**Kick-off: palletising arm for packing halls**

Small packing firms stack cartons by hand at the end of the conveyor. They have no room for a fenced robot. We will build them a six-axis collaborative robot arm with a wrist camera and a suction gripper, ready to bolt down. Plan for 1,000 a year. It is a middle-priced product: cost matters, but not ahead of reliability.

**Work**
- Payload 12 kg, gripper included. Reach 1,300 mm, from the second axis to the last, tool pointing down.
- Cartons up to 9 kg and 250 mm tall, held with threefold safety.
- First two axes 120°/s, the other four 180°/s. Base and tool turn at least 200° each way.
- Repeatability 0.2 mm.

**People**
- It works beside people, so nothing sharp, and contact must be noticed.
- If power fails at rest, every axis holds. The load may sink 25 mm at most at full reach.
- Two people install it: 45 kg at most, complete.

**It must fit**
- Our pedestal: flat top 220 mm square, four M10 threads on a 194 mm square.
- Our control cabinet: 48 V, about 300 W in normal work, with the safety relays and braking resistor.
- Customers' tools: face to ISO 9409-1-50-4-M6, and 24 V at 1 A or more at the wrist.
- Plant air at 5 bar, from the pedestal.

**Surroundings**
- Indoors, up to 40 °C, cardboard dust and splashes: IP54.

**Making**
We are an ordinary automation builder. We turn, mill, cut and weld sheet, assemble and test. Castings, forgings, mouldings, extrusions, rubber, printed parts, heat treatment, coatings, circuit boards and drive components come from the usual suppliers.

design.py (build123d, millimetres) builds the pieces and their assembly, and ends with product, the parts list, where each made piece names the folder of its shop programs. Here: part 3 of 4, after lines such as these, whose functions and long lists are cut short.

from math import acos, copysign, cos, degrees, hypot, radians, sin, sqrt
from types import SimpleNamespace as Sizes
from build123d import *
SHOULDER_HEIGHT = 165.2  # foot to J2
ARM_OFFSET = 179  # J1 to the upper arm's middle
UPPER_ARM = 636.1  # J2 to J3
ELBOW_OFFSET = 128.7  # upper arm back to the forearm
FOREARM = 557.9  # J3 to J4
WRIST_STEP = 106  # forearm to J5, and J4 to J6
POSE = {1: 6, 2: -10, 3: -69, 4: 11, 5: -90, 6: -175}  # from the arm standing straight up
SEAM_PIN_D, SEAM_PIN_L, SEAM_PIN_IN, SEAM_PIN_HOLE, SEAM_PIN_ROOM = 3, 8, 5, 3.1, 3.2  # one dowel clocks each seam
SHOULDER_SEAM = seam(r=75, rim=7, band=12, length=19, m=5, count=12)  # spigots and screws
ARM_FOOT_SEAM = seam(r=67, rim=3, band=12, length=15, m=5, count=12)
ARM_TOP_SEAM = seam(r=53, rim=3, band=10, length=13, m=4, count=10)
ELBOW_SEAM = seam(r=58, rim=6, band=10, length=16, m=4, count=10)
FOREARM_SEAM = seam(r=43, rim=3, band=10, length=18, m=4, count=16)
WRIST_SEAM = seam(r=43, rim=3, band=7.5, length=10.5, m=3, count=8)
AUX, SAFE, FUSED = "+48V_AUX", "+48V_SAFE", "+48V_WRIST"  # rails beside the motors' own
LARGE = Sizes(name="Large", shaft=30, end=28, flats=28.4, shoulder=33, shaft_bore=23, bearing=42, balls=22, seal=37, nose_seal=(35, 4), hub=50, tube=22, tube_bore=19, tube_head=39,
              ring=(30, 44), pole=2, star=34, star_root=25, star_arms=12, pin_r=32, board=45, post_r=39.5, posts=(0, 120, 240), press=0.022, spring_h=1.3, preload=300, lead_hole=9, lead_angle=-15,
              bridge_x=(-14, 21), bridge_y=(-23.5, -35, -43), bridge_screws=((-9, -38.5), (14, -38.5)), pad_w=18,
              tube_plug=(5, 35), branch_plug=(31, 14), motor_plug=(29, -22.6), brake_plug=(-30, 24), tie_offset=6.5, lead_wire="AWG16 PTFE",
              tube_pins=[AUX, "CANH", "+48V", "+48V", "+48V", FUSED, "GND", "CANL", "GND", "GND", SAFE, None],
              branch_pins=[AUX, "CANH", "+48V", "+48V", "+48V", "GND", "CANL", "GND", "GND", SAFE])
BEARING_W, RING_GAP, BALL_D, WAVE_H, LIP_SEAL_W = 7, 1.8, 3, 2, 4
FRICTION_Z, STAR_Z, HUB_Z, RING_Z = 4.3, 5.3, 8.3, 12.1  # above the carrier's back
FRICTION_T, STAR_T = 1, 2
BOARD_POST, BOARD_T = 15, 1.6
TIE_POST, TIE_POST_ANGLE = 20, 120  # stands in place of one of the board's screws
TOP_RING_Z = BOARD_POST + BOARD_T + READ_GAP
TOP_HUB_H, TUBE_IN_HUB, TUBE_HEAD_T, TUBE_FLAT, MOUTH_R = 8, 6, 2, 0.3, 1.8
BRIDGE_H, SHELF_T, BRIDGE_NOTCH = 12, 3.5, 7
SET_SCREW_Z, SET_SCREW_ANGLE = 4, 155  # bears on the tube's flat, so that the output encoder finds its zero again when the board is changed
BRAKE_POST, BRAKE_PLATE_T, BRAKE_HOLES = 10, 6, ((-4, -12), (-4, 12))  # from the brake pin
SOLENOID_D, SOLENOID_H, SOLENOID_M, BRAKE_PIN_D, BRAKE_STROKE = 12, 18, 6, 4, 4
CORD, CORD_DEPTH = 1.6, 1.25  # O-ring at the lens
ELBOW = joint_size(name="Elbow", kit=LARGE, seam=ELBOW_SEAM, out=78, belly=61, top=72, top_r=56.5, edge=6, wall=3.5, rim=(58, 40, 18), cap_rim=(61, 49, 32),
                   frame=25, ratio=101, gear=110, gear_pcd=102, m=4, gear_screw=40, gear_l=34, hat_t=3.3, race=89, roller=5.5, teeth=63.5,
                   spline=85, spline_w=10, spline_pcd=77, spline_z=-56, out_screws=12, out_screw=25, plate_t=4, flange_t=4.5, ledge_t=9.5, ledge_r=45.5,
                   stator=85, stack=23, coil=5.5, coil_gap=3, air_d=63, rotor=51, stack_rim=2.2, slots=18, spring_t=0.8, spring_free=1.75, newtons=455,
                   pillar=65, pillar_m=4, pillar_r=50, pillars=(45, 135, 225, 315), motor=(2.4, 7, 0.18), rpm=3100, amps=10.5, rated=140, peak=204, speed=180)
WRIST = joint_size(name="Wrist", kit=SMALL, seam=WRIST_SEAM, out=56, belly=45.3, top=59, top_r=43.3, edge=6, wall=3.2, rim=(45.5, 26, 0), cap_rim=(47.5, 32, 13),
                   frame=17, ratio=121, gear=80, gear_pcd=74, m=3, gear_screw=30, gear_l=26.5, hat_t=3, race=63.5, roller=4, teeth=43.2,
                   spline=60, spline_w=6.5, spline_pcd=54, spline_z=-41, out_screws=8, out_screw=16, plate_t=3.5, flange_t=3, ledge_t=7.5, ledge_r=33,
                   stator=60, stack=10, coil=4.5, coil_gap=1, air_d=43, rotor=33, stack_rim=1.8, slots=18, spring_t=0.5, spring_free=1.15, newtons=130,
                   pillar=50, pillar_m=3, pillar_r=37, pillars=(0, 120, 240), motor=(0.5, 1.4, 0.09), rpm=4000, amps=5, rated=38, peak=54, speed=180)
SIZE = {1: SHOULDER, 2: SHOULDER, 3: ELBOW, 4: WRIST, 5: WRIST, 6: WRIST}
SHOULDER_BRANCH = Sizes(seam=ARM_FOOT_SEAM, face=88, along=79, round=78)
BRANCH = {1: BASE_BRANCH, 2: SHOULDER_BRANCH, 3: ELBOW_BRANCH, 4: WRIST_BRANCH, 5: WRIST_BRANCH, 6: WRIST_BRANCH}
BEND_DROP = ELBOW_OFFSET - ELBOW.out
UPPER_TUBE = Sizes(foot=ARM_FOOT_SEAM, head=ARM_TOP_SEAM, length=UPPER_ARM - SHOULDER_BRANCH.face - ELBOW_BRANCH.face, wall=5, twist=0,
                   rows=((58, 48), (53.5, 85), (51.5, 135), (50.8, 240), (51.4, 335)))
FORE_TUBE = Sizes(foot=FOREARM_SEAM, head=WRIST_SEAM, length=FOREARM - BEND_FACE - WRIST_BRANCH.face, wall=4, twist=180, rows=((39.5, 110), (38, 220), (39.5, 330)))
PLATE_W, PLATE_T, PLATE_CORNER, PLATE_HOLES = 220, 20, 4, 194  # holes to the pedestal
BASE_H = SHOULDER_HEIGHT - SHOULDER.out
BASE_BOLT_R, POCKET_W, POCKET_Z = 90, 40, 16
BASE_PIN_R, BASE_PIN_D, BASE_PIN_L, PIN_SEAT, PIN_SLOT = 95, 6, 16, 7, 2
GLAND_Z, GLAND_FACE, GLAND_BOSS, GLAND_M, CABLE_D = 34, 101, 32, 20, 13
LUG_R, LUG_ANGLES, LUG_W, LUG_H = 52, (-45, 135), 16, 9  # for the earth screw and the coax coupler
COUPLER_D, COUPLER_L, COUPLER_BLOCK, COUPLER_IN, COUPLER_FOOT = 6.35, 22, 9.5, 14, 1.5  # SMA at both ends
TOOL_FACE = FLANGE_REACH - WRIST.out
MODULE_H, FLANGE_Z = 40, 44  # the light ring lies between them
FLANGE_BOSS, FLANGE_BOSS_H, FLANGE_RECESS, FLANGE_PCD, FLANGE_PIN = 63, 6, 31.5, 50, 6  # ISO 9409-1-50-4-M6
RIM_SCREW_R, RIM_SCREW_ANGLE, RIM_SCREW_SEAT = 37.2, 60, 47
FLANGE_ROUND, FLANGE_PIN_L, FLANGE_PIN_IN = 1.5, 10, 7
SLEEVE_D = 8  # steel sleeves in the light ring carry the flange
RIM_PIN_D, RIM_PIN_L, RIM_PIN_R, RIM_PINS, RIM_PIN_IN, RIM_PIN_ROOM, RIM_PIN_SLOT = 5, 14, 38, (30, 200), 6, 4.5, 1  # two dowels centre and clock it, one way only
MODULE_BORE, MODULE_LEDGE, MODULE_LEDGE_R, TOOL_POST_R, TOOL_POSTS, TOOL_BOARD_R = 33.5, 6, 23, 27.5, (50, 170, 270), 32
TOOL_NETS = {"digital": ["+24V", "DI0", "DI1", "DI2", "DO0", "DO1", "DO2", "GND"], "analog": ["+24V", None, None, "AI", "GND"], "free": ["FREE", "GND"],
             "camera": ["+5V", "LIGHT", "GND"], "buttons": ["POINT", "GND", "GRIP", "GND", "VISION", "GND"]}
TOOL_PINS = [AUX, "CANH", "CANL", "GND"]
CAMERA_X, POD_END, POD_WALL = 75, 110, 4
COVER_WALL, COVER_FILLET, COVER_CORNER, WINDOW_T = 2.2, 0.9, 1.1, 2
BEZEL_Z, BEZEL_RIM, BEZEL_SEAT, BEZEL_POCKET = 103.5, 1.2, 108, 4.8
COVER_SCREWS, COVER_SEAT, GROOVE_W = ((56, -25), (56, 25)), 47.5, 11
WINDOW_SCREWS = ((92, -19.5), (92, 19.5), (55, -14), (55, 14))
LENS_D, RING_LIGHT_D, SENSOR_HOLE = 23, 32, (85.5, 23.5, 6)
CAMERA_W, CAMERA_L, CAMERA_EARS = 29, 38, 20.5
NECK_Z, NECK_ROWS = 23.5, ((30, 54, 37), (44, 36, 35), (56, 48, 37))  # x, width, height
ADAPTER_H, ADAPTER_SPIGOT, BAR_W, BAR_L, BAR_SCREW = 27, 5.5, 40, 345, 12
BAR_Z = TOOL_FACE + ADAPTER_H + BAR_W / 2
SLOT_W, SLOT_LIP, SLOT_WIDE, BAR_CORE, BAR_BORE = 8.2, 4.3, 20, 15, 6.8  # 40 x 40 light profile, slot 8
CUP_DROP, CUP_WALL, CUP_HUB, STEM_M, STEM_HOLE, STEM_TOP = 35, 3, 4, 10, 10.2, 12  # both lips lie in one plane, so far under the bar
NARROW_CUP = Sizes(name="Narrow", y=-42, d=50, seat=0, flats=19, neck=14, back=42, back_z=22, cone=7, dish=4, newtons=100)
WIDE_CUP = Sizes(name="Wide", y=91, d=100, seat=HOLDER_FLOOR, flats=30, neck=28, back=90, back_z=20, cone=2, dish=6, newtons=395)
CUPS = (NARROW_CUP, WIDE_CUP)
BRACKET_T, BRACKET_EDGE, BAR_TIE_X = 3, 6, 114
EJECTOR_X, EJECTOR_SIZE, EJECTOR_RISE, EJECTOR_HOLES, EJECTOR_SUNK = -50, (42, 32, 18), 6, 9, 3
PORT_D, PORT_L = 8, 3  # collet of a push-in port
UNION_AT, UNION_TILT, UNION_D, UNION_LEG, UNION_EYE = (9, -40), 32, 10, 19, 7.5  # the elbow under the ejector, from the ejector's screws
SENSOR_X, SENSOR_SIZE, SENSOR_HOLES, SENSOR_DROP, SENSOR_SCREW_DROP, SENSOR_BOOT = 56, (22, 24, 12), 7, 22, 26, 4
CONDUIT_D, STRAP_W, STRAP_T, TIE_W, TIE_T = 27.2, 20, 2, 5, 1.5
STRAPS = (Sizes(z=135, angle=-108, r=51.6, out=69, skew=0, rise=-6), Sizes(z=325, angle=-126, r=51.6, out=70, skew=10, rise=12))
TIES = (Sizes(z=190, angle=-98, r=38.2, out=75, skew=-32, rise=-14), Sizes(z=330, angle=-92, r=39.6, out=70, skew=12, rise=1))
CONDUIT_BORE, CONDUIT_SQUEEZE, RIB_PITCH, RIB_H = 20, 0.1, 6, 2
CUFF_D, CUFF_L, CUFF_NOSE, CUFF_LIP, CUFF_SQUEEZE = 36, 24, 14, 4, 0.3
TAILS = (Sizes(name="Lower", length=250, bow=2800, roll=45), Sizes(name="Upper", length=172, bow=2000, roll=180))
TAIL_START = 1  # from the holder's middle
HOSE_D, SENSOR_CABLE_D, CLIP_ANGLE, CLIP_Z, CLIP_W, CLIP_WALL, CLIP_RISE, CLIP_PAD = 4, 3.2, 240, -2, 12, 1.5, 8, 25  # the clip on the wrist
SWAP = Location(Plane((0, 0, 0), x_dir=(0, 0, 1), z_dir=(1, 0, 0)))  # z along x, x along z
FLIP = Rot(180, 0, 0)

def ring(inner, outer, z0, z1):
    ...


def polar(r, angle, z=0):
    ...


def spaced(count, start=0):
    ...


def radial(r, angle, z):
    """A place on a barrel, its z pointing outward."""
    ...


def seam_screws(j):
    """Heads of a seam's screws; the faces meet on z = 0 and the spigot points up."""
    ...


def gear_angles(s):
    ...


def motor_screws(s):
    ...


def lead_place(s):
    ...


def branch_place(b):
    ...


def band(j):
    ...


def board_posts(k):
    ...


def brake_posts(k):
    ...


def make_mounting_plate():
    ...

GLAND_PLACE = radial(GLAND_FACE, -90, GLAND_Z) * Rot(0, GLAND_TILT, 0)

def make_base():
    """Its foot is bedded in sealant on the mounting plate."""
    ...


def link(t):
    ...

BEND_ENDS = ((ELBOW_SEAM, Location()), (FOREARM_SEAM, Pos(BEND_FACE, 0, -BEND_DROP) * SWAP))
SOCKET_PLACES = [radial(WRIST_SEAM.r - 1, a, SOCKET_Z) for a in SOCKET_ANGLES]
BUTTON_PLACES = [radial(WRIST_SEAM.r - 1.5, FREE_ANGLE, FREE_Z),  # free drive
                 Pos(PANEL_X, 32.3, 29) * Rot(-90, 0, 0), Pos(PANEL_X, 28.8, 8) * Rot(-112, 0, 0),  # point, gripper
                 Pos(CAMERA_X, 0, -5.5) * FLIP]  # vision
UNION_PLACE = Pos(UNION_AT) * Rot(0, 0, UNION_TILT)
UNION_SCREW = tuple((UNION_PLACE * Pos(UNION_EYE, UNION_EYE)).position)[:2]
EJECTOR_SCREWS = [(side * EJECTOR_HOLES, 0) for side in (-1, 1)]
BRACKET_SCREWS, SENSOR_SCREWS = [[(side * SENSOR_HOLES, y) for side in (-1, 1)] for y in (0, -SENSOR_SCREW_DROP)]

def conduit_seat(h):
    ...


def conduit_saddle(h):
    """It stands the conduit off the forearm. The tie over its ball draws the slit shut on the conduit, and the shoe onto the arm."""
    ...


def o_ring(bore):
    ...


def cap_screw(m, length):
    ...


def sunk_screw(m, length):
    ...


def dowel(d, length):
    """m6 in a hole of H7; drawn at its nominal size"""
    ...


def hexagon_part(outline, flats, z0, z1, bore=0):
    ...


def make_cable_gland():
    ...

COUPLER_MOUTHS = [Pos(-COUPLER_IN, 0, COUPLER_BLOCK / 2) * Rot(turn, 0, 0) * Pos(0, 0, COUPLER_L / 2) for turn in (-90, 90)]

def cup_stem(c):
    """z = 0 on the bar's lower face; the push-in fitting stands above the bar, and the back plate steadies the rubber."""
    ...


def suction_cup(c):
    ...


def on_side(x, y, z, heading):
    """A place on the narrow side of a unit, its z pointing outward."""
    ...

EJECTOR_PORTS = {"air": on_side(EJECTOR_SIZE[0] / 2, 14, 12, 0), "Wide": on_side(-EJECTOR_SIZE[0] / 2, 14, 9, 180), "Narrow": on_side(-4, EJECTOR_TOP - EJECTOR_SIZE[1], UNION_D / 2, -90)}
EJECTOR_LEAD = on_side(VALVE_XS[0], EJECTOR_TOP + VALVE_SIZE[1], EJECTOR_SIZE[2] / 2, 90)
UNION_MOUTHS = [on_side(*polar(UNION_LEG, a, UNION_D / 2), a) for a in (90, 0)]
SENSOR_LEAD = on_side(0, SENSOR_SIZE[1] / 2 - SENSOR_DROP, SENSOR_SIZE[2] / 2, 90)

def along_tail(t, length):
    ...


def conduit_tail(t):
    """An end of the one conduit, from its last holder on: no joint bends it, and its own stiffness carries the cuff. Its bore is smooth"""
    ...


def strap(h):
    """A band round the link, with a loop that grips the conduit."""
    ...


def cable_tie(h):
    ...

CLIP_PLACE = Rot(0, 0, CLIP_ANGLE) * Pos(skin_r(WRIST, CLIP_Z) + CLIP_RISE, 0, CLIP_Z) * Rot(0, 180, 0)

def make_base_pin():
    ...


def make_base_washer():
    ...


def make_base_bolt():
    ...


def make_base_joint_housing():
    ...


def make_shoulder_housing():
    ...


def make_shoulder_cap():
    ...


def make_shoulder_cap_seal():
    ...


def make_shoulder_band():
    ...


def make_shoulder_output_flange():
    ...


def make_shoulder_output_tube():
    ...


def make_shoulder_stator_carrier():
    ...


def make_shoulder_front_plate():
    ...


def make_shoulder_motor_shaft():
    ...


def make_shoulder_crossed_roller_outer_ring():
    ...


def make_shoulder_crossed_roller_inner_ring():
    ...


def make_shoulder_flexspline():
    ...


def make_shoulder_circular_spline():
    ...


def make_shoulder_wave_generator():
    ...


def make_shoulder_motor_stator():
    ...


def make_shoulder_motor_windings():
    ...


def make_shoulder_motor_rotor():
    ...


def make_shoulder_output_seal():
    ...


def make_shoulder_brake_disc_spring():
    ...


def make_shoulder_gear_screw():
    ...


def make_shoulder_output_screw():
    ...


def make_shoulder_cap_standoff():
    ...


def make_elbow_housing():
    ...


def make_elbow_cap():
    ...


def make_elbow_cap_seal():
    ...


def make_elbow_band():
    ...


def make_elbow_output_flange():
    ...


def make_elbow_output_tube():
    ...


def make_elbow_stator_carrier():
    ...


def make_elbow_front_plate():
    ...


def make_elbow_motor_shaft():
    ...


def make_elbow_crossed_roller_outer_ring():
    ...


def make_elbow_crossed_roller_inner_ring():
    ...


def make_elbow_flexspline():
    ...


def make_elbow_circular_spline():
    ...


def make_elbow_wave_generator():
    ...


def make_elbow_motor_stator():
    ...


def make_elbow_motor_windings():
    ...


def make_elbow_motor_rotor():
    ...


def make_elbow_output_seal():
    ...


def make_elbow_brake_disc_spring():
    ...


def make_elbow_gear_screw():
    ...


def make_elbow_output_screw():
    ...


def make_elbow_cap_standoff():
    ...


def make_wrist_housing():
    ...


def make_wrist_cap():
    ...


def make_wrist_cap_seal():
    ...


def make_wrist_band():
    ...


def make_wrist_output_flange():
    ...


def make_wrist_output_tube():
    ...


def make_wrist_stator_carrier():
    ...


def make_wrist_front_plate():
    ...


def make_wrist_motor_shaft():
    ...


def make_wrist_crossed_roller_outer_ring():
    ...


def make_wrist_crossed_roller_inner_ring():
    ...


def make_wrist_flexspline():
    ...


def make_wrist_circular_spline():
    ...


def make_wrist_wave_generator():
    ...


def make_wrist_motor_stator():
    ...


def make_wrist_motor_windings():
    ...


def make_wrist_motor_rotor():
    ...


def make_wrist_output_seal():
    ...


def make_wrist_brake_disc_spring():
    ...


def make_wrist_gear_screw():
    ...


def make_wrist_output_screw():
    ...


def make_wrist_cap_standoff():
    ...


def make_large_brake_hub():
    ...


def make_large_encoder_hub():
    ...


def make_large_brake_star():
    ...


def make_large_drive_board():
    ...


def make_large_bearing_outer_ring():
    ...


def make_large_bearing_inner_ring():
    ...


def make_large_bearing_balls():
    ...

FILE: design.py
def make_seam_pin():
    return dowel(SEAM_PIN_D, SEAM_PIN_L)


def make_upper_arm():
    return link(UPPER_TUBE)


def make_arm_foot_band():
    return band(ARM_FOOT_SEAM)


def make_arm_top_band():
    return band(ARM_TOP_SEAM)


def make_forearm():
    return link(FORE_TUBE)


def make_forearm_band():
    return band(FOREARM_SEAM)


def make_lens_seal():
    return o_ring(LENS_D)


def make_flange_sleeve():
    return ring(4.3 / 2, SLEEVE_D / 2, 0, FLANGE_Z - MODULE_H)


def make_rim_pin():
    return dowel(RIM_PIN_D, RIM_PIN_L)


def make_camera_screw():
    return sunk_screw(3, 8)


def make_cover_screw():
    return cap_screw(3, 10)


def make_flange_screw():
    return cap_screw(4, 16)


def make_flange_pin():
    return dowel(FLANGE_PIN, FLANGE_PIN_L)


def make_adapter_screw():
    return cap_screw(6, 25)


def make_bar_screw():
    return cap_screw(6, 40)


def make_ejector_screw():
    return cap_screw(4, 45)


def make_bracket_screw():
    return cap_screw(3, 30)


def make_fitting_screw():
    return cap_screw(3, 16)


def make_narrow_suction_cup_stem():
    return cup_stem(NARROW_CUP)


def make_narrow_suction_cup():
    return suction_cup(NARROW_CUP)


def make_wide_suction_cup_stem():
    return cup_stem(WIDE_CUP)


def make_wide_suction_cup():
    return suction_cup(WIDE_CUP)


def make_stem_nut():
    return hexagon_part(None, 16, 0, 5, STEM_M)


def make_lower_conduit_strap():
    return strap(STRAPS[0])


def make_upper_conduit_strap():
    return strap(STRAPS[1])


def make_lower_conduit_end():
    return conduit_tail(TAILS[0])


def make_upper_conduit_end():
    return conduit_tail(TAILS[1])


def make_inner_conduit_saddle():
    return conduit_saddle(TIES[0])


def make_outer_conduit_saddle():
    return conduit_saddle(TIES[1])


def make_inner_conduit_tie():
    return cable_tie(TIES[0])


def make_outer_conduit_tie():
    return cable_tie(TIES[1])


# ================================================================ where each copy stands, and the order of assembly
FOOT = Pos(0, 0, PLATE_T)
HOUSING, OUTPUT = {}, {}  # the frames of each joint's housing and output
OUTPUT[1] = FOOT * Pos(0, 0, SHOULDER_HEIGHT)
HOUSING[1] = OUTPUT[1] * Rot(0, 0, POSE[1])
OUTPUT[2] = HOUSING[1] * Pos(ARM_OFFSET, 0, 0) * SWAP
HOUSING[2] = OUTPUT[2] * Rot(0, 0, POSE[2])
HOUSING[3] = HOUSING[2] * Pos(UPPER_ARM, 0, 0) * Rot(0, 0, 180)
OUTPUT[3] = HOUSING[3] * Rot(0, 0, 180 + POSE[3])
HOUSING[4] = OUTPUT[3] * Pos(FOREARM, 0, -ELBOW_OFFSET) * Rot(0, 180, 0)
OUTPUT[4] = HOUSING[4] * Rot(0, 0, POSE[4])
HOUSING[5] = OUTPUT[4] * Pos(0, 0, -WRIST_STEP) * SWAP
OUTPUT[5] = HOUSING[5] * Rot(0, 0, POSE[5])
HOUSING[6] = OUTPUT[5] * Pos(0, 0, -WRIST_STEP) * SWAP
OUTPUT[6] = HOUSING[6] * Rot(0, 0, 180 + POSE[6])
UPPER = HOUSING[2] * branch_place(SHOULDER_BRANCH)
BEND = OUTPUT[3] * Pos(0, 0, -ELBOW.out)
FORE = BEND * BEND_ENDS[1][1]
TOOL = OUTPUT[6] * Pos(0, 0, -WRIST.out) * FLIP
BAR = TOOL * Pos(0, 0, BAR_Z)
GLAND = FOOT * GLAND_PLACE
EARTH = FOOT * Pos(polar(LUG_R, LUG_ANGLES[0], LUG_H))
COUPLER = FOOT * Rot(0, 0, LUG_ANGLES[1]) * Pos(LUG_R, 0, LUG_H)
CAMERA = TOOL * Pos(CAMERA_X, 0, BEZEL_Z - COVER_WALL)
BAR_FRONT = BAR * Location(Plane((BAR_W / 2, 0, 0), x_dir=(0, -1, 0), z_dir=(1, 0, 0)))
EJECTOR, SENSOR = [BAR_FRONT * Pos(x, 0, BRACKET_T) for x in (EJECTOR_X, SENSOR_X)]
UNION = EJECTOR * UNION_PLACE
LINKS = ["base", "shoulder", "upper arm", "forearm", "wrist 1", "wrist 2", "tool"]
FIXED = {n: LINKS[n if n < 3 else n - 1] for n in SIZE}  # the link that carries a joint's housing
DRIVEN = {n: LINKS[n - 1 if n < 3 else n] for n in SIZE}  # and the one on its output
PLACES, BODIES, JOINS, ORDER, PARTS = {}, {link: [] for link in LINKS}, [], [], {}


def point(frame, x=0, y=0, z=0):
    return [round(v, 4) for v in (frame * Pos(x, y, z)).position]


def way(frame, x=0, y=0, z=1):
    return [round(v, 7) for v in (frame * Pos(x, y, z)).position - frame.position]


def put(piece, body, *places):
    """Adds copies of a piece to a body, and gives their names."""
    there = PLACES.setdefault(piece, [])
    names = [f"{piece}-{len(there) + k + 1}" for k in range(len(places))]
    there.extend(places)
    BODIES.setdefault(body, []).extend(names)
    return names


def step(names, frame=None, travel=0):
    """These copies come along the frame's z, from the side that travel's sign gives."""
    return {"put": names} if frame is None else {"put": names, "from": way(frame, z=travel / abs(travel)), "travel": abs(travel)}


def group(name, steps, frame, travel):
    return [{"group": name, "steps": steps}, step(["@" + name], frame, travel)]


def join(how, first, second):
    JOINS.append([first[0], second[0], how])


def seam_pin(j, frame, body, spigot):
    """The step that presses the dowel into a spigot's end."""
    pin = put("Seam pin", body, frame * Pos(j.pin_r, 0, j.length - SEAM_PIN_IN))
    join("press", pin, spigot)
    return step(pin, frame, 15)

def build_joint(n):
    """One joint module as it is built on the bench; gives its steps."""
    s, k, frame, out = SIZE[n], SIZE[n].kit, HOUSING[n], OUTPUT[n]
    fixed, driven, spinning = FIXED[n], DRIVEN[n], f"J{n} rotor"
    at = lambda z, x=0, y=0: frame * Pos(x, y, z)
    p = PARTS[n] = Sizes()
    p.housing = put({1: "Base joint housing"}.get(n, f"{s.name} housing"), fixed, frame)
    p.carrier = put(f"{s.name} stator carrier", fixed, frame)
    p.stator = put(f"{s.name} motor stator", fixed, frame) + put(f"{s.name} motor windings", fixed, frame)
    p.shaft = put(f"{s.name} motor shaft", spinning, frame)
    p.rotor = put(f"{s.name} motor rotor", spinning, frame)
    rear, front = [put(f"{k.name} bearing outer ring", fixed, at(z)) + put(f"{k.name} bearing inner ring", spinning, at(z)) + put(f"{k.name} bearing balls", spinning, at(z))
                   for z in (s.floor, s.bearing_z)]
    plate = put(f"{s.name} front plate", fixed, frame)
    seal = put(f"{k.name} lip seal", fixed, at(s.bearing_z - WAVE_H - LIP_SEAL_W - 0.5))
    hub = put(f"{k.name} brake hub", spinning, at(s.back + HUB_Z))
    motor_ring = put(f"{k.name} encoder ring", spinning, at(s.back + RING_Z))
    p.friction = put(f"{k.name} brake friction ring", spinning, at(s.back + FRICTION_Z), at(s.back + STAR_Z + STAR_T))
    p.star = put(f"{k.name} brake star", f"J{n} brake star", at(s.back + STAR_Z))
    bush = put(f"{k.name} lead grommet", fixed, frame * lead_place(s))
    cartridge = [
        step(p.carrier), step(p.stator, frame, -40), step(bush, frame * lead_place(s), 10),
        *group(f"J{n} shaft", [step(p.shaft), step(p.rotor, frame, 60), step(rear, frame, 30), step(front, frame, -50)], frame, -70),
        *group(f"J{n} front", [step(plate), step(seal, frame, 20), step(put(f"{k.name} wave washer", fixed, at(s.bearing_z - WAVE_H)), frame, 20)], frame, -60),
        step(put(f"{'Short M3' if s is WRIST else 'M3'} screw, thread lock", fixed, *[at(s.ledge, *xy) for xy in motor_screws(s)]), frame, 60),
        step(put(f"{k.name} spring spacer", spinning, at(s.floor + BEARING_W)), frame, 15),
        step(put(f"{s.name} brake disc spring", spinning, at(s.spring_z)), frame, 15),
        step(p.friction[:1], frame, 15), step(p.star, frame, 15), step(p.friction[1:], frame, 15), step(hub, frame, 15), step(motor_ring, frame, 15)]

    p.flexspline = put(f"{s.name} flexspline", fixed, frame)
    p.spline = put(f"{s.name} circular spline", driven, out)
    p.cam = put(f"{s.name} wave generator", spinning, frame)
    rollers = put(f"{s.name} crossed roller outer ring", fixed, frame) + put(f"{s.name} crossed roller inner ring", driven, out)
    flange, tube = put(f"{s.name} output flange", driven, out), put(f"{s.name} output tube", driven, frame)
    mouth_seal, nose_seal = put(f"{s.name} output seal", fixed, at(s.seal_back) * FLIP), put(f"{k.name} nose seal", driven, at(s.spline_z) * FLIP)
    gear = [
        step(rollers + p.flexspline + p.spline + p.cam, frame, -70),
        step(put(f"{s.name} gear screw, thread lock", fixed, *[frame * Pos(polar(s.gear_pcd / 2, a, s.ring_z)) * FLIP for a in gear_angles(s)]), frame, -80),
        step(mouth_seal, frame, -20),
        *group(f"J{n} output", [step(flange), step(tube, frame, -130), step(nose_seal, frame, 130)], frame, -130),
        step(put(f"{s.name} output screw, thread lock", driven, *[out * Pos(polar(s.spline_pcd / 2, a, s.web)) * FLIP for a in spaced(s.out_screws)]), frame, -60)]

    deck, board_z = s.back + BRAKE_POST + BRAKE_PLATE_T, s.back + BOARD_POST
    p.solenoid = put("Brake solenoid", fixed, at(deck, -k.pin_r)) + put("Brake pin", f"J{n} brake pin", at(deck, -k.pin_r))
    p.board, steady = put(f"{k.name} drive board", fixed, at(board_z)), put(f"{k.name} tube bush", fixed, at(board_z + BOARD_T))
    bridge, pad = put(f"{k.name} heat bridge", fixed, at(s.back)), put(f"{k.name} thermal pad", fixed, at(s.back))
    top_hub, top_ring = [put(f"{k.name} encoder {what}", driven, at(s.back + TOP_RING_Z)) for what in ("hub", "ring")]
    key = frame * radial(k.tube / 2 - TUBE_FLAT, SET_SCREW_ANGLE, s.back + TOP_RING_Z + SET_SCREW_Z)
    p.pillars = put(f"{s.name} cap standoff", fixed, *[frame * Rot(0, 0, a) * Pos(s.pillar_r, 0, s.ledge_back) for a in s.pillars])
    p.post = put("Tie post", fixed, frame * Pos(polar(k.post_r, TIE_POST_ANGLE, board_z + BOARD_T)))
    behind = [
        step(p.pillars, frame, 110),
        step(put("Brake standoff", fixed, *[at(s.back, *xy) for xy in brake_posts(k)]), frame, 90),
        step(put("Board standoff", fixed, *[at(s.back, *xy) for xy in board_posts(k)]), frame, 90),
        *group(f"J{n} brake", [step(put("Brake plate", fixed, at(s.back + BRAKE_POST, -k.pin_r))), step(p.solenoid, frame, 10)], frame, 90),
        step(put("Brake screw, thread lock", fixed, *[at(deck, *xy) for xy in brake_posts(k)]), frame, 90),
        step(bridge, frame, 90), step(put("Bridge screw, thread lock", fixed, *[at(s.back + BRIDGE_H, *xy) for xy in k.bridge_screws]), frame, 90), step(pad, frame, 90),
        *group(f"J{n} drive", [step(p.board), step(steady, frame, 20)], frame, 90),  # the bush centres the read heads on the tube before the screws are tightened
        step(p.post + put("M3 screw, thread lock", fixed, *[frame * Pos(polar(k.post_r, a, board_z + BOARD_T)) for a in k.posts if a != TIE_POST_ANGLE]), frame, 90),
        *group(f"J{n} output encoder", [step(top_hub), step(top_ring, frame, -10)], frame, 90),
        step(put("Hub set screw, thread lock", driven, key) + put("Hub set screw tip", driven, key), key, 12)]

    for pair in ((p.stator, p.carrier), (p.rotor, p.shaft), (motor_ring, hub), (top_ring, top_hub), (tube, flange), (pad, bridge)):
        join("glue", *pair)
    for pair in ((p.cam, p.shaft), (bush, p.carrier), (seal, plate), (mouth_seal, p.housing), (nose_seal, flange), (steady, p.board), (rear[1:], p.shaft), (front[1:], p.shaft)):
        join("press", *pair)
    return [step(p.housing), seam_pin(BRANCH[n].seam, frame * branch_place(BRANCH[n]), fixed, p.housing), *group(f"J{n} motor", cartridge, frame, -120), *gear, *behind]


def close_seam(name, j, frame, body):
    for place in seam_screws(j):
        ORDER.append(step(put(f"M{j.m} seam screw, thread lock", body, frame * place), frame * place, 20))
    ORDER.append({"put": put(f"{name} band", body, frame), "in_place": "opened"})


def build_arm():
    plate, pins = put("Mounting plate", "base", Location()), put("Base pin", "base", *[FOOT * Pos(polar(BASE_PIN_R, a, 6 - BASE_PIN_L)) for a in (0, 180)])
    for pin in pins:
        join("press", [pin], plate)
    join("glue", ["Base-1"], plate)
    bolts = [FOOT * Pos(polar(BASE_BOLT_R, a, POCKET_Z)) for a in spaced(4, 45)]
    ORDER.extend([step(plate), step(pins, FOOT, 20), step(put("Base", "base", FOOT), FOOT, 20), step(put("Cable gland", "base", GLAND), GLAND, 20),
                  seam_pin(SHOULDER_SEAM, FOOT * Pos(0, 0, BASE_H), "base", ["Base-1"]), step(put("Coax coupler", "base", COUPLER), FOOT, 100),
                  step(put("Coupler screw", "base", COUPLER * Pos(0, 0, COUPLER_FOOT)), FOOT, 100), step(put("Earth screw", "base", EARTH * Pos(0, 0, 1)), FOOT, 100),
                  step(put("Base washer", "base", *bolts), FOOT, 80), step(put("Base bolt", "base", *[b * Pos(0, 0, 2) for b in bolts]), FOOT, 110)])
    for n in SIZE:
        s, branch = SIZE[n], HOUSING[n] * branch_place(BRANCH[n])
        ORDER.extend(group(f"J{n} module", build_joint(n), *((HOUSING[n], 30) if n < 3 else (branch, -30))))
        if n >= 3:
            close_seam("Arm top" if n == 3 else "Wrist", BRANCH[n].seam, branch, FIXED[n])
        else:
            close_seam("Shoulder", s.seam, OUTPUT[n] * Pos(0, 0, -s.out), DRIVEN[n])
        if n == 2:
            ORDER.append(step(put("Upper arm", "upper arm", UPPER), UPPER, 30))
            close_seam("Arm foot", ARM_FOOT_SEAM, UPPER, "upper arm")
        if n == 3:
            bend = put("Elbow piece", "forearm", BEND)
            ORDER.extend(group("elbow piece", [step(bend), *[seam_pin(j, BEND * end, "forearm", bend) for j, end in BEND_ENDS]], BEND, -30))
            close_seam("Elbow", ELBOW_SEAM, BEND, "forearm")
            ORDER.append(step(put("Forearm", "forearm", FORE), FORE, 30))
            close_seam("Forearm", FOREARM_SEAM, FORE, "forearm")


def build_end_module():
    on = lambda piece, *places: put(piece, "tool", *[TOOL * place for place in places])
    board_z = MODULE_LEDGE + BOARD_POST
    module, pins = on("End module", Location()), on("Rim pin", *[Pos(polar(RIM_PIN_R, a, MODULE_H - RIM_PIN_IN)) for a in RIM_PINS])
    cover, bezel, diffuser = on("Camera cover", Location()), on("Camera bezel", Location()), on("Camera front plate", Pos(0, 0, BEZEL_SEAT))
    for pin in pins:
        join("press", [pin], module)
    for pair in ((cover, module), (diffuser, bezel), (["Light ring-1"], module), (["Tool flange-1"], ["Light ring-1"])):
        join("glue", *pair)
    ORDER.extend(group("end module", [
        step(module), seam_pin(WRIST_SEAM, TOOL * FLIP, "tool", module), step(pins, TOOL, 20),
        *[step(on("Tool socket", place), TOOL * place, 20) for place in SOCKET_PLACES],
        *[step(on("Button", place), TOOL * place, 20) for place in BUTTON_PLACES],
        step(on("Board standoff", *[Pos(polar(TOOL_POST_R, a, MODULE_LEDGE)) for a in TOOL_POSTS]), TOOL, 50),
        step(on("Tool board", Pos(0, 0, board_z)), TOOL, 50),
        step(on("M3 screw, thread lock", *[Pos(polar(TOOL_POST_R, a, board_z + BOARD_T)) for a in TOOL_POSTS]), TOOL, 50),
        step(on("Tool grommet", Pos(0, 0, board_z)), TOOL, 50)], TOOL, 30))
    close_seam("Wrist", WRIST_SEAM, TOOL * FLIP, "tool")
    ORDER.extend(group("camera", [
        step(cover),
        step(put("Camera", "tool", CAMERA) + put("Camera lens", "tool", CAMERA), TOOL, -80),
        step(on("Camera screw", *[Pos(CAMERA_X, y, BEZEL_Z) for y in (-CAMERA_EARS, CAMERA_EARS)]), TOOL, 20),
        step(on("Lens seal", Pos(CAMERA_X, 0, BEZEL_SEAT - CORD_DEPTH / 2)), TOOL, 20),
        *group("bezel", [step(bezel), step(diffuser, TOOL, 10)], TOOL, 20),
        step(on("Bezel screw", *[Pos(x, y, BEZEL_SEAT) for x, y in WINDOW_SCREWS]), TOOL, 20)], TOOL, 30))
    ORDER.extend([
        step(on("Cover screw", *[Pos(x, y, COVER_SEAT) for x, y in COVER_SCREWS]), TOOL, 80),
        step(on("Light ring", Location()), TOOL, 80),
        step(on("Flange sleeve", *[Pos(polar(RIM_SCREW_R, a, MODULE_H)) for a in spaced(4, RIM_SCREW_ANGLE)]), TOOL, 80),
        step(on("Tool flange", Location()), TOOL, 80),
        step(on("Flange screw, nylon patch", *[Pos(polar(RIM_SCREW_R, a, RIM_SCREW_SEAT)) for a in spaced(4, RIM_SCREW_ANGLE)]), TOOL, 90)])


def close_caps():
    for n, s in SIZE.items():
        frame = HOUSING[n]
        ORDER.extend([step(put(f"{s.name} cap seal", FIXED[n], frame), frame, 80), step(put(f"{s.name} cap", FIXED[n], frame), frame, 80),
                      step(put(f"M{s.pillar_m} cap screw", FIXED[n], *[frame * Pos(polar(s.pillar_r, a, s.cap_seat)) for a in s.pillars]), frame, 30)])


def build_gripper():
    face = TOOL * Pos(0, 0, TOOL_FACE)
    adapter, pin = put("Gripper adapter", "tool", face), put("Flange pin", "tool", face * Pos(FLANGE_PCD / 2, 0, FLANGE_PIN_IN - FLANGE_PIN_L))
    join("press", pin, adapter)
    ORDER.extend([*group("adapter", [step(adapter), step(pin, TOOL, -15)], TOOL, 70),
                  step(put("Adapter screw", "tool", *[face * Pos(polar(FLANGE_PCD / 2, a, ADAPTER_H - 10)) for a in spaced(4, 45)]), TOOL, 70)])
    bar = put("Gripper bar", "tool", BAR)
    steps = [step(bar)]
    for turn in (-90, 90):
        end = BAR * Rot(turn, 0, 0) * Pos(0, 0, BAR_L / 2)
        steps.append(step(put("Bar end cap", "tool", end), end, 15))
        join("press", steps[-1]["put"], bar)
    steps.append(step(put("Cup holder", "tool", BAR * Pos(0, WIDE_CUP.y, BAR_W / 2)), BAR, 50))
    for c in CUPS:
        under = BAR * Pos(0, c.y, BAR_W / 2)
        steps += [step(put(f"{c.name} suction cup stem", "tool", under) + put(f"{c.name} suction cup", "tool", under), BAR, 70),
                  step(put("Stem nut", "tool", BAR * Pos(0, c.y, -BAR_W / 2) * FLIP), BAR, -20)]
    from_front = lambda place, *pieces: step([put(piece, "tool", place)[0] for piece in pieces], BAR_FRONT, 30)
    screws = lambda piece, place, holes, z: step(put(piece, "tool", *[place * Pos(x, y, z) for x, y in holes]), BAR_FRONT, 50)
    steps += [from_front(EJECTOR * Pos(0, 0, -BRACKET_T), "Ejector bracket"), from_front(EJECTOR, "Vacuum ejector", "Ejector valves", "Ejector silencer"),
              screws("Ejector screw", EJECTOR, EJECTOR_SCREWS, EJECTOR_SIZE[2] - EJECTOR_SUNK),
              from_front(UNION, "Union elbow"), screws("Fitting screw, nylon patch", EJECTOR, [UNION_SCREW], UNION_D),
              from_front(SENSOR * Pos(0, 0, -BRACKET_T), "Sensor bracket"), screws("Bracket screw", SENSOR, BRACKET_SCREWS, 0),
              from_front(SENSOR, "Work sensor", "Sensor lens", "Sensor lamp"), screws("Fitting screw, nylon patch", SENSOR, SENSOR_SCREWS, SENSOR_SIZE[2])]
    ORDER.extend([*group("gripper", steps, TOOL, 60), step(put("Bar screw, thread lock", "tool", *[BAR * Pos(0, y, BAR_CORE / 2) for y in (-BAR_SCREW, BAR_SCREW)]), TOOL, 90)])


STRAP_PLACES = [UPPER * Pos(0, 0, h.z) * Rot(0, 0, h.angle) for h in STRAPS]
TIE_PLACES = [FORE * Pos(0, 0, h.z) * Rot(0, 0, h.angle) for h in TIES]
TAIL_PLACES = [seat * Pos(0, 0, TAIL_START) * Rot(0, 0, t.roll) for t, seat in zip(TAILS, (STRAP_PLACES[0] * conduit_seat(STRAPS[0]) * Rot(180, 0, 0), TIE_PLACES[1] * conduit_seat(TIES[1])))]
CUFF_PLACES = [place * along_tail(t, t.length) for t, place in zip(TAILS, TAIL_PLACES)]


def build_dress_pack():
    """Gives the four copies that grip the conduit."""
    straps = [put(f"{name} conduit strap", "upper arm", place)[0] for name, place in zip(("Lower", "Upper"), STRAP_PLACES)]
    ORDER.append({"put": straps, "in_place": "tied"})
    JOINS.extend([copy, "Upper arm-1", "tie"] for copy in straps)
    saddles = []
    for name, place in zip(("Inner", "Outer"), TIE_PLACES):
        saddle, tie = put(f"{name} conduit saddle", "forearm", place), put(f"{name} conduit tie", "forearm", place)
        ORDER.extend([step(saddle, place * SWAP, 20), {"put": tie, "in_place": "tied"}])
        join("tie", tie, ["Forearm-1"])
        join("tie", tie, saddle)
        saddles += saddle
    holders = (("upper arm", straps[:1], "tie"), ("forearm", saddles[1:], "press"))
    for t, (body, holder, how), start, end in zip(TAILS, holders, TAIL_PLACES, CUFF_PLACES):
        tail, cuff = put(f"{t.name} conduit end", body, start), put("Conduit cuff", body, end)
        ORDER.extend([step(tail, start, STRAP_W), step(cuff, end, CUFF_L + 2)])
        join(how, holder, tail)
        join("press", cuff, tail)
    clip = put("Hose clip", "wrist 2", HOUSING[6] * CLIP_PLACE)
    ORDER.append(step(clip, HOUSING[6] * CLIP_PLACE * SWAP, -20))
    join("glue", clip, PARTS[6].housing)
    return straps + saddles


build_arm()
build_end_module()
close_caps()
build_gripper()
GRIPS = build_dress_pack()


# ================================================================ wiring
# Rails   They come from the control box (left out), 300 W usual, by the robot cable and then from drive to drive through the output tubes.
#         48 V        motors: 15 A without end, 27 A for seconds, behind the box's contactors and electronic fuse; its braking resistor keeps the rail under 52 V.
#                     Three wires to each pole as far as J3; a 5 A fuse on that board guards the single pair to the wrist.
#         48 V SAFE   0.5 A fuse, through both safety relays. It alone makes each drive's 12 V, for gate drivers and brake solenoid, and no motor can feed it.
#                     The stop button opens it and the contactors: the bridges go dead and all six brake pins drop, whatever the controllers do.
#                     With the contactors open, the box's release switch and the FREE button lift the pins without drive power.
#         48 V AUX    2 A fuse, stays on. Each drive makes 5 V at 0.3 A from it for the read heads, and from that 3.3 V at 0.1 A for controller and bus.
#                     The tool board makes 24 V at 1.5 A for either socket or both together, behind a resettable fuse, and 5 V at 1 A for camera, light ring and its 3.3 V
# Motors  three half bridges on the joint's own board, plug J3, "Jn motor", lasting and peak: 14 and 23 A (J1, J2), 10.5 and 15 A (J3), 5 and 7 A (J4 to J6)
# Brakes  switch and freewheel diode on the same board, plug J4, "Jn brake".   Encoders  two read heads on the board itself, no cable
# Bus     with the rails, plugs J1 and J2 of each board, "Link n"; its pair is twisted, and listed as single wires
# Camera  its data go at 3 Gbit/s by one unbroken coax to the robot cable, "Camera link": 11 dB of loss, of 19 allowed
# Tool    sockets, buttons, the camera's supply: tool board J2 to J6
# Earth   a core of the robot cable, to a screw of its own in the base, "Link 0". Nothing in the arm is above 60 V
MOTOR_AMPS = (15, 13, 8, 4, 3, 1.5, 0)  # in each link, from the base out
AUX_AMPS, SAFE_AMPS, TOOL_AMPS, COAX_D = 1.1, 0.3, 1.5, 0.81
COLOURS = {"+48V": "red", AUX: "orange", SAFE: "violet", "GND": "black", "CANH": "yellow", "CANL": "green", "U": "brown", "V": "black", "W": "grey", "PE": "green-yellow"}
FREE = {  # lengths of wire and hose between their holds
    "Shoulder": Sizes(tube=29, branch=54, motor=86, brake=24), "Elbow": Sizes(tube=29, branch=43, motor=80, brake=24), "Wrist": Sizes(tube=22, branch=30, motor=61, brake=24),
    "coax": (330, 295, 620, 880, 186, 184, 255, 110),  # with little slack in the wrist, so that it stays off the tube's wall and the loom cannot roll over it
    "links": (275, 250, 620, 850, 172, 172, 155), "tool": Sizes(chain=35, digital=35, analog=23, free=30, camera=115, buttons=25, button=33),
    "robot cable": Sizes(outside=235, inside=50, earth=62, coax=115), "gripper": Sizes(drop=11.4, narrow=185, wide=135, cable=71),
    "dress pack": Sizes(hose=1060, cable=900, arm=192, elbow=605, forearm=145, wrist=790, roll=480, ejector=150, sensor=80)}


def beside(post, heading, offset, z):
    """A place next to a post, its z along the bundle."""
    return Pos(*post[:2], z) * Rot(0, 0, heading) * Pos(0, -offset, 0) * SWAP


def held(frame, **words):
    return {**words, "at": point(frame), "along": way(frame)}


def leaves(copy, frame, by="lead", **words):
    return {"on": copy, "by": by, "at": point(frame), "out": way(frame), **words}


def tube_side(n):
    """From a board's plug J1 past the tie post and down the output tube: end, hold, free length to the hold, and points beyond."""
    s, k, frame = SIZE[n], SIZE[n].kit, HOUSING[n]
    deck = s.back + BOARD_POST + BOARD_T
    tie = frame * beside(polar(k.post_r, TIE_POST_ANGLE), 62, k.tie_offset, deck + TIE_POST - 2)
    path = [point(frame, *polar(0.4 * k.post_r, 130, deck + TIE_POST)), point(frame, z=deck + TOP_HUB_H), point(frame, z=s.gear_back), point(frame, z=s.web - 4)]
    if n == 3:
        path += [point(BEND, 8, 0, -BEND_DROP / 2), point(FORE), point(FORE, z=FORE_TUBE.length - 40)]
    return {"board": PARTS[n].board[0], "ref": "J1"}, held(tie, tie=PARTS[n].post[0]), FREE[s.name].tube, path


def branch_side(n):
    """The same from plug J2, down a cap standoff and out through the branch."""
    s, k, frame = SIZE[n], SIZE[n].kit, HOUSING[n]
    tie = frame * Rot(0, 0, s.pillars[0]) * Pos(s.pillar_r - 0.5, k.tie_offset if s is WRIST else -k.tie_offset - 1, s.back + (25 if s is WRIST else 11))
    path = [point(frame, s.belly + 2, 4 if s is WRIST else 14, 6)]
    return {"board": PARTS[n].board[0], "ref": "J2"}, held(tie, tie=PARTS[n].pillars[0]), FREE[s.name].branch, path


def tool_side():
    grommet = held(TOOL * Pos(0, 0, MODULE_LEDGE + BOARD_POST + BOARD_T / 2), by="Tool grommet-1")
    return {"board": "Tool board-1", "ref": "J1", "fitted_in_place": True}, grommet, FREE["tool"].chain, []


def base_side():
    strip = GLAND * Pos(0, 0, -35) * FLIP
    return held(strip, by="strip"), None, 0, [point(FOOT, 0, -15, GLAND_Z + 10)]


def link_harness(k):
    """The loom in link k, from one board to the next."""
    near = base_side() if k == 0 else branch_side(k) if k < 3 else tube_side(k)
    far = tube_side(k + 1) if k < 2 else branch_side(k + 1) if k < 6 else tool_side()
    plugs = [LARGE.branch_pins if k < 3 else SIZE[k].kit.tube_pins, LARGE.tube_pins if k < 2 else SIZE[k + 1].kit.branch_pins if k < 6 else TOOL_PINS]
    amps, wires = {"+48V": MOTOR_AMPS[k], AUX: AUX_AMPS, SAFE: SAFE_AMPS, "GND": MOTOR_AMPS[k] + AUX_AMPS + SAFE_AMPS, "CANH": 0.05, "CANL": 0.05}, []
    for net in amps:
        names = (FUSED, net) if (k, net) == (3, "+48V") else (net, net)
        pairs = list(zip(*[[pin for pin, other in enumerate(plug, 1) if other == name] for plug, name in zip(plugs, names)]))
        size = "AWG20" if net in ("+48V", "GND") and k < 6 else "AWG24" if amps[net] > 1 else "AWG26"
        wires += [[">".join(dict.fromkeys(names)), f"a.{a}", f"b.{b}", f"{size} silicone {COLOURS[net]}", round(amps[net] / len(pairs), 2)] for a, b in pairs]
    trunk = {"via": ["ta" if k else "a", FREE["links"][k], *near[3], *far[3][::-1], "tb"], **({"cover": "ties"} if k == 2 else {})}  # loose where it twists
    harness = {"name": f"Link {k}", "after": f"@J{k + 1} module" if k < 6 else "@end module", "wires": wires,
               "ends": {"a": near[0], "b": far[0]}, "holds": {"tb": far[1]}, "runs": [trunk, ["tb", far[2], "b"]]}
    if k:
        harness["holds"]["ta"] = near[1]
        harness["runs"].append(["a", near[2], "ta"])
    else:
        harness["ends"]["box"] = {"by": "open", "at": [175, -200, 25], "out": [-1, 0, 0]}
        harness["holds"]["gland"] = held(GLAND * Pos(0, 0, 15), by="Cable gland-1")
        harness["runs"].append(["box", FREE["robot cable"].outside, "gland", FREE["robot cable"].inside, "a"])
        harness["ends"]["pe"] = {"on": "Earth screw-1", "by": "ring M4", "at": point(EARTH), "out": way(EARTH, -1, 0, 0), "row": way(EARTH)}
        harness["runs"].append(["a", FREE["robot cable"].earth, "pe"])
        wires.append(["PE", f"a.{len(wires) + 1}", "pe.1", "0.5 mm2 green-yellow", 0])
        harness["ends"]["coax"] = leaves("Coax coupler-1", COUPLER * COUPLER_MOUTHS[0], "SMA")
        harness["runs"].append(["a", FREE["robot cable"].coax, "coax"])
        far[0]["fitted_in_place"] = True
        far[0]["after"] = far[1]["after"] = harness["after"]
        harness["after"] = "Earth screw-1"
        harness["cables"] = [{"kind": "11x0.75 screened robot cable with a coaxial core", "d": CABLE_D, "from": "box", "to": "a",
                              "cores": [[net, a[2:], a[2:], COLOURS[net], amps] for net, a, _, _, amps in wires]},
                             {"kind": "micro coax", "d": COAX_D, "from": "a", "to": "coax"}]
    return harness


def camera_link():
    """One coax from the robot cable's coaxial core to the camera. It is threaded through each joint as that goes on, and tied once in each."""
    holds, via = {}, ["base"]
    for n, s in SIZE.items():
        frame, pillar = HOUSING[n], 0 if s is WRIST else -1
        tie = frame * Rot(0, 0, s.pillars[pillar]) * Pos(s.pillar_r - 1, -4 if s is WRIST else 5, s.back + 18)
        holds[f"t{n}"] = held(tie, tie=PARTS[n].pillars[pillar], after=f"@J{n} module")
        tube = [point(frame, *polar(s.pillar_r / 2, s.pillars[pillar] - 5, s.back + 38)), *tube_side(n)[3][1:]]
        branch = [point(frame, s.belly + 2, -6 if s is WRIST else -14, 10)]
        via += [*tube[::-1], FREE["coax"][n - 1], f"t{n}", *branch] if n < 3 else [*branch, FREE["coax"][n - 1], f"t{n}", *tube]
    holds["t7"] = held(TOOL * Pos(70, -29.9, 36), by="glue", on="End module-1", after="@end module")
    ends = {"base": leaves("Coax coupler-1", COUPLER * COUPLER_MOUTHS[1], "SMA"), "camera": leaves("Camera-1", CAMERA * Pos(-8, 6, -CAMERA_L) * FLIP, "U.FL", exit=way(TOOL, 1, 0, 0))}
    via += [FREE["coax"][6], point(TOOL, 22, -2, 13), point(TOOL, 55, -6, 15), "t7", FREE["coax"][7], point(TOOL, CAMERA_X + 15, -15, 55), point(TOOL, CAMERA_X + 18, 8, 52), "camera"]
    return {"name": "Camera link", "after": "Earth screw-1", "ends": ends, "holds": holds, "runs": [via], "cables": [{"kind": "micro coax", "d": COAX_D, "from": "base", "to": "camera"}]}


def lead(name, source, board, ref, nets, size, amps, length, *path, threaded=False, **words):
    """The leads of a bought part, with their plug; threaded ones go through their hole before the housing goes on."""
    wires = [[net, f"a.{pin}", f"b.{pin}", f"{size} {COLOURS.get(net, 'red' if net[0] == '+' else 'white')}", amps] for pin, net in enumerate(nets, 1) if net]
    return {"name": name, "after": board, "ends": {"a": source, "b": {"board": board, "ref": ref, "fitted_in_place": threaded}}, "runs": [["a", length, *path, "b"]], "wires": wires, **words}


def joint_leads(n):
    s, k, frame, p = SIZE[n], SIZE[n].kit, HOUSING[n], PARTS[n]
    deck, gap = s.back + BOARD_POST + BOARD_T, max(s.carrier_r + 6, k.board + 1)
    coil = leaves(p.stator[1], frame * radial(s.stator / 2 - s.stack_rim, k.lead_angle, s.lead_z), pitch=0)
    solenoid = leaves(p.solenoid[0], frame * Pos(-k.pin_r, 0, 0) * radial(SOLENOID_D / 2, copysign(90, k.brake_plug[1]), s.back + BRAKE_POST + BRAKE_PLATE_T + SOLENOID_H - 2))
    return [lead(f"J{n} motor", coil, p.board[0], "J3", "UVW", k.lead_wire, s.amps, FREE[s.name].motor, point(frame, *polar(gap, -28, deck + 4)), threaded=True, after=f"@J{n} drive"),
            lead(f"J{n} brake", solenoid, p.board[0], "J4", ["+12V", "BRAKE"], "AWG28 PTFE", 0.13, FREE[s.name].brake, after=f"@J{n} drive")]


def tool_leads():
    free, board = FREE["tool"], "Tool board-1"
    back = lambda copy, place, deep: leaves(copy, TOOL * place * Pos(0, 0, -deep) * FLIP, pitch=0)
    buttons = {f"k{k}": back(f"Button-{k + 1}", BUTTON_PLACES[k], 9) for k in (1, 2, 3)}
    return [lead("Digital socket", back("Tool socket-1", SOCKET_PLACES[0], 10), board, "J2", TOOL_NETS["digital"], "AWG26 PTFE", TOOL_AMPS, free.digital, threaded=True),
            lead("Analog socket", back("Tool socket-2", SOCKET_PLACES[1], 10), board, "J3", TOOL_NETS["analog"], "AWG26 PTFE", TOOL_AMPS, free.analog, threaded=True),
            lead("Free button", back("Button-1", BUTTON_PLACES[0], 9), board, "J4", TOOL_NETS["free"], "AWG28 PTFE", 0.01, free.free),
            lead("Camera", leaves("Camera-1", CAMERA * Pos(0, 0, -CAMERA_L) * FLIP), board, "J5", TOOL_NETS["camera"], "AWG28 PTFE", 0.4, free.camera,
                 point(TOOL, CAMERA_X + 5, -12, NECK_Z), point(TOOL, 42, -7, NECK_Z), after="@camera"),
            {"name": "Camera buttons", "after": board, "ends": {"b": {"board": board, "ref": "J6"}, **buttons}, "holds": {"y": held(TOOL * Pos(52, 5, NECK_Z) * SWAP, body="tool")},
             "runs": [["b", free.buttons, "y"], *[["y", free.button, end] for end in buttons]],
             "wires": [[net, f"k{1 + pin // 2}.{1 + pin % 2}", f"b.{pin + 1}", f"AWG28 PTFE {COLOURS.get(net, 'white')}", 0.01] for pin, net in enumerate(TOOL_NETS["buttons"])]}]


def dress_pack():
    """Air for the ejector, 22 litres a minute at 5 bar, and the work sensor's cable. Both hang from the pedestal in loops that let J1 and J2 turn,
    climb the arm in a corrugated polyurethane conduit, and cross J4 with J5, and then J6, in two more loops.
    The conduit hangs in its two straps and two saddles alone; a rubber cuff is pushed over each of its free ends."""
    free = FREE["dress pack"]
    holds = {name: held(place * conduit_seat(h), by=copy) for name, h, place, copy in zip(("s1", "s2", "t1", "t2"), STRAPS + TIES, STRAP_PLACES + TIE_PLACES, GRIPS)}
    lip = CUFF_L / 2 + CUFF_NOSE - CUFF_LIP / 2
    holds |= {name: held(place * Pos(0, 0, lip), by=f"Conduit cuff-{k}") for k, (name, place) in enumerate(zip(("foot", "head"), CUFF_PLACES), 1)}
    holds |= {"clip": held(HOUSING[6] * CLIP_PLACE, by="Hose clip-1"), "bar": held(BAR_FRONT * on_side(BAR_TIE_X, BAR_W / 2 + HOSE_D, -8, 180), tie="Gripper bar-1")}
    ends = {"air": {"by": "open", "at": [115, -40, -40], "out": [0, 0, -1]}, "signal": {"by": "open", "at": [115, -28, -40], "out": [0, 0, -1]},
            "ejector": ejector_port("air"), "sensor": leaves("Work sensor-1", SENSOR * SENSOR_LEAD * Pos(0, 0, SENSOR_BOOT))}
    over = [point(UPPER, -110, -85, 440), point(FORE, -20, -10, -150), point(FORE, -35, -85, 10)]
    round_wrist = [[-30, 920, 915], [5, 1025, 945], [20, 875, 1000]]
    round_tool = [point(HOUSING[6], *polar(r, a, z)) for r, a, z in ((100, 200, -50), (140, 155, -60), (170, 115, -70))]
    runs = [["air", free.hose, [90, -170, -420], [70, -260, -220], [90, -170, 30], "foot"], ["signal", free.cable, [180, -80, -290], [250, -130, -140], [150, -120, 30], "foot"],
            {"via": ["foot", TAIL_START + TAILS[0].length + lip, "s1"], "in": "Lower conduit end-1"},
            {"via": ["s1", free.arm, "s2", free.elbow, *over, "t1", free.forearm, "t2"], "cover": f"conduit {CONDUIT_BORE}"},
            {"via": ["t2", TAIL_START + TAILS[1].length + lip, "head"], "in": "Upper conduit end-1"},
            {"via": ["head", free.wrist, *round_wrist, "clip", free.roll, *round_tool, "bar"], "cover": "ties"},
            ["bar", free.ejector, "ejector"], ["bar", free.sensor, "sensor"]]
    return {"name": "Dress pack", "ends": ends, "holds": holds, "runs": runs,
            "cables": [{"kind": "PU hose 4x2.5 black", "d": HOSE_D, "from": "air", "to": "ejector"},
                       {"kind": "3x0.14 robot cable", "d": SENSOR_CABLE_D, "from": "signal", "to": "sensor",
                        "cores": [["+24V", "1", "1", "brown", 0.03], ["WORK", "2", "2", "black", 0.01], ["GND", "3", "3", "blue", 0.03]]}]}


def ejector_port(name):
    return leaves("Vacuum ejector-1", EJECTOR * EJECTOR_PORTS[name] * Pos(0, 0, PORT_L), "fitting")


def vacuum_hose(number, colour, start, end, length, *path):
    return {"name": f"Vacuum {number}", "ends": {"a": start, "b": end}, "runs": [["a", length, *path, "b"]], "cables": [{"kind": f"PU hose 4x2.5 {colour}", "d": HOSE_D, "from": "a", "to": "b"}]}


def gripper_lines():
    """Output 0 opens the ejector's supply valve, output 1 blows off, input 0 reads its vacuum switch.
    The cups hold 16.8 kg threefold if it hangs under their common centre, 64 from the flange's axis, and 4.9 kg under the axis itself.
    A load of 9 kg, 250 tall, is swung at 2 m/s2 at most across the bar or 1.5 along it, less than a third of what peels it off."""
    free = FREE["gripper"]
    inlet, outlet = [leaves("Union elbow-1", UNION * mouth, "fitting") for mouth in UNION_MOUTHS]
    narrow, wide = [leaves(f"{c.name} suction cup stem-1", BAR * Pos(0, c.y, -BAR_W / 2 - STEM_TOP) * FLIP, "fitting") for c in CUPS]
    hoses = [vacuum_hose(1, "white", ejector_port("Narrow"), inlet, free.drop),
             vacuum_hose(2, "white", outlet, narrow, free.narrow, point(BAR_FRONT, 30, 5, 8), point(BAR_FRONT, 72, 38, 3), point(BAR_FRONT, 58, 52, -16)),
             vacuum_hose(3, "black", ejector_port("Wide"), wide, free.wide, point(BAR_FRONT, -118, 35, 8), point(BAR_FRONT, -105, 62, -12))]
    return [*hoses, {"name": "Tool cable", "runs": [["a", free.cable, "b"]],
                     "ends": {"a": leaves("Tool socket-1", TOOL * SOCKET_PLACES[0] * Pos(0, 0, 3), "M8 8", exit=way(TOOL, 1, 0, 0)), "b": leaves("Ejector valves-1", EJECTOR * EJECTOR_LEAD)},
                     "cables": [{"kind": "5x0.14 cable", "d": 4, "from": "a", "to": "b",
                                 "cores": [["+24V", "1", "1", "brown", 0.3], ["DI0", "2", "2", "white", 0.01], ["DO0", "5", "3", "black", 0.25],
                                           ["DO1", "6", "4", "grey", 0.05], ["GND", "8", "5", "blue", 0.01]]}]}]


HARNESSES = [link_harness(k) for k in range(7)] + [harness for n in SIZE for harness in joint_leads(n)] + tool_leads() + [camera_link(), dress_pack()] + gripper_lines()


def copies(piece, shape):
    return [place * shape for place in PLACES[piece]]


if __name__ == "__main__":
    assembly = Compound(children=[
        *copies("Mounting plate", make_mounting_plate()),  # Mounting plate
        *copies("Base", make_base()),  # Base
        *copies("Base pin", make_base_pin()),  # Base pin
        *copies("Base washer", make_base_washer()),  # Base washer
        *copies("Base bolt", make_base_bolt()),  # Base bolt
        *copies("Cable gland", make_cable_gland()),  # Cable gland
        *copies("Base joint housing", make_base_joint_housing()),  # Base joint housing
        *copies("Shoulder housing", make_shoulder_housing()),  # Shoulder housing
        *copies("Shoulder cap", make_shoulder_cap()),  # Shoulder cap

        *copies("Shoulder cap seal", make_shoulder_cap_seal()),  # Shoulder cap seal
        *copies("Shoulder band", make_shoulder_band()),  # Shoulder band
        *copies("Shoulder output flange", make_shoulder_output_flange()),  # Shoulder output flange
        *copies("Shoulder output tube", make_shoulder_output_tube()),  # Shoulder output tube
        *copies("Shoulder stator carrier", make_shoulder_stator_carrier()),  # Shoulder stator carrier
        *copies("Shoulder front plate", make_shoulder_front_plate()),  # Shoulder front plate
        *copies("Shoulder motor shaft", make_shoulder_motor_shaft()),  # Shoulder motor shaft
        *copies("Shoulder crossed roller outer ring", make_shoulder_crossed_roller_outer_ring()),  # Shoulder crossed roller outer ring
        *copies("Shoulder crossed roller inner ring", make_shoulder_crossed_roller_inner_ring()),  # Shoulder crossed roller inner ring
        *copies("Shoulder flexspline", make_shoulder_flexspline()),  # Shoulder flexspline
        *copies("Shoulder circular spline", make_shoulder_circular_spline()),  # Shoulder circular spline
        *copies("Shoulder wave generator", make_shoulder_wave_generator()),  # Shoulder wave generator
        *copies("Shoulder motor stator", make_shoulder_motor_stator()),  # Shoulder motor stator
        *copies("Shoulder motor windings", make_shoulder_motor_windings()),  # Shoulder motor windings
        *copies("Shoulder motor rotor", make_shoulder_motor_rotor()),  # Shoulder motor rotor
        *copies("Shoulder output seal", make_shoulder_output_seal()),  # Shoulder output seal
        *copies("Shoulder brake disc spring", make_shoulder_brake_disc_spring()),  # Shoulder brake disc spring
        *copies("Shoulder gear screw, thread lock", make_shoulder_gear_screw()),  # Shoulder gear screw, thread lock
        *copies("Shoulder output screw, thread lock", make_shoulder_output_screw()),  # Shoulder output screw, thread lock
        *copies("Shoulder cap standoff", make_shoulder_cap_standoff()),  # Shoulder cap standoff
        *copies("Elbow housing", make_elbow_housing()),  # Elbow housing
        *copies("Elbow cap", make_elbow_cap()),  # Elbow cap
        *copies("Elbow cap seal", make_elbow_cap_seal()),  # Elbow cap seal
        *copies("Elbow band", make_elbow_band()),  # Elbow band
        *copies("Elbow output flange", make_elbow_output_flange()),  # Elbow output flange
        *copies("Elbow output tube", make_elbow_output_tube()),  # Elbow output tube
        *copies("Elbow stator carrier", make_elbow_stator_carrier()),  # Elbow stator carrier
        *copies("Elbow front plate", make_elbow_front_plate()),  # Elbow front plate
        *copies("Elbow motor shaft", make_elbow_motor_shaft()),  # Elbow motor shaft
        *copies("Elbow crossed roller outer ring", make_elbow_crossed_roller_outer_ring()),  # Elbow crossed roller outer ring
        *copies("Elbow crossed roller inner ring", make_elbow_crossed_roller_inner_ring()),  # Elbow crossed roller inner ring
        *copies("Elbow flexspline", make_elbow_flexspline()),  # Elbow flexspline
        *copies("Elbow circular spline", make_elbow_circular_spline()),  # Elbow circular spline
        *copies("Elbow wave generator", make_elbow_wave_generator()),  # Elbow wave generator
        *copies("Elbow motor stator", make_elbow_motor_stator()),  # Elbow motor stator
        *copies("Elbow motor windings", make_elbow_motor_windings()),  # Elbow motor windings
        *copies("Elbow motor rotor", make_elbow_motor_rotor()),  # Elbow motor rotor
        *copies("Elbow output seal", make_elbow_output_seal()),  # Elbow output seal
        *copies("Elbow brake disc spring", make_elbow_brake_disc_spring()),  # Elbow brake disc spring
        *copies("Elbow gear screw, thread lock", make_elbow_gear_screw()),  # Elbow gear screw, thread lock
        *copies("Elbow output screw, thread lock", make_elbow_output_screw()),  # Elbow output screw, thread lock
        *copies("Elbow cap standoff", make_elbow_cap_standoff()),  # Elbow cap standoff
        *copies("Wrist housing", make_wrist_housing()),  # Wrist housing
        *copies("Wrist cap", make_wrist_cap()),  # Wrist cap
        *copies("Wrist cap seal", make_wrist_cap_seal()),  # Wrist cap seal
        *copies("Wrist band", make_wrist_band()),  # Wrist band
        *copies("Wrist output flange", make_wrist_output_flange()),  # Wrist output flange
        *copies("Wrist output tube", make_wrist_output_tube()),  # Wrist output tube
        *copies("Wrist stator carrier", make_wrist_stator_carrier()),  # Wrist stator carrier
        *copies("Wrist front plate", make_wrist_front_plate()),  # Wrist front plate
        *copies("Wrist motor shaft", make_wrist_motor_shaft()),  # Wrist motor shaft
        *copies("Wrist crossed roller outer ring", make_wrist_crossed_roller_outer_ring()),  # Wrist crossed roller outer ring
        *copies("Wrist crossed roller inner ring", make_wrist_crossed_roller_inner_ring()),  # Wrist crossed roller inner ring
        *copies("Wrist flexspline", make_wrist_flexspline()),  # Wrist flexspline
        *copies("Wrist circular spline", make_wrist_circular_spline()),  # Wrist circular spline
        *copies("Wrist wave generator", make_wrist_wave_generator()),  # Wrist wave generator
        *copies("Wrist motor stator", make_wrist_motor_stator()),  # Wrist motor stator
        *copies("Wrist motor windings", make_wrist_motor_windings()),  # Wrist motor windings
        *copies("Wrist motor rotor", make_wrist_motor_rotor()),  # Wrist motor rotor
        *copies("Wrist output seal", make_wrist_output_seal()),  # Wrist output seal
        *copies("Wrist brake disc spring", make_wrist_brake_disc_spring()),  # Wrist brake disc spring
        *copies("Wrist gear screw, thread lock", make_wrist_gear_screw()),  # Wrist gear screw, thread lock
        *copies("Wrist output screw, thread lock", make_wrist_output_screw()),  # Wrist output screw, thread lock
        *copies("Wrist cap standoff", make_wrist_cap_standoff()),  # Wrist cap standoff
        *copies("Large brake hub", make_large_brake_hub()),  # Large brake hub
        *copies("Large encoder hub", make_large_encoder_hub()),  # Large encoder hub
        *copies("Large brake star", make_large_brake_star()),  # Large brake star
        *copies("Large drive board", make_large_drive_board()),  # Large drive board
        *copies("Large bearing outer ring", make_large_bearing_outer_ring()),  # Large bearing outer ring
        *copies("Large bearing inner ring", make_large_bearing_inner_ring()),  # Large bearing inner ring
        *copies("Large bearing balls", make_large_bearing_balls()),  # Large bearing balls
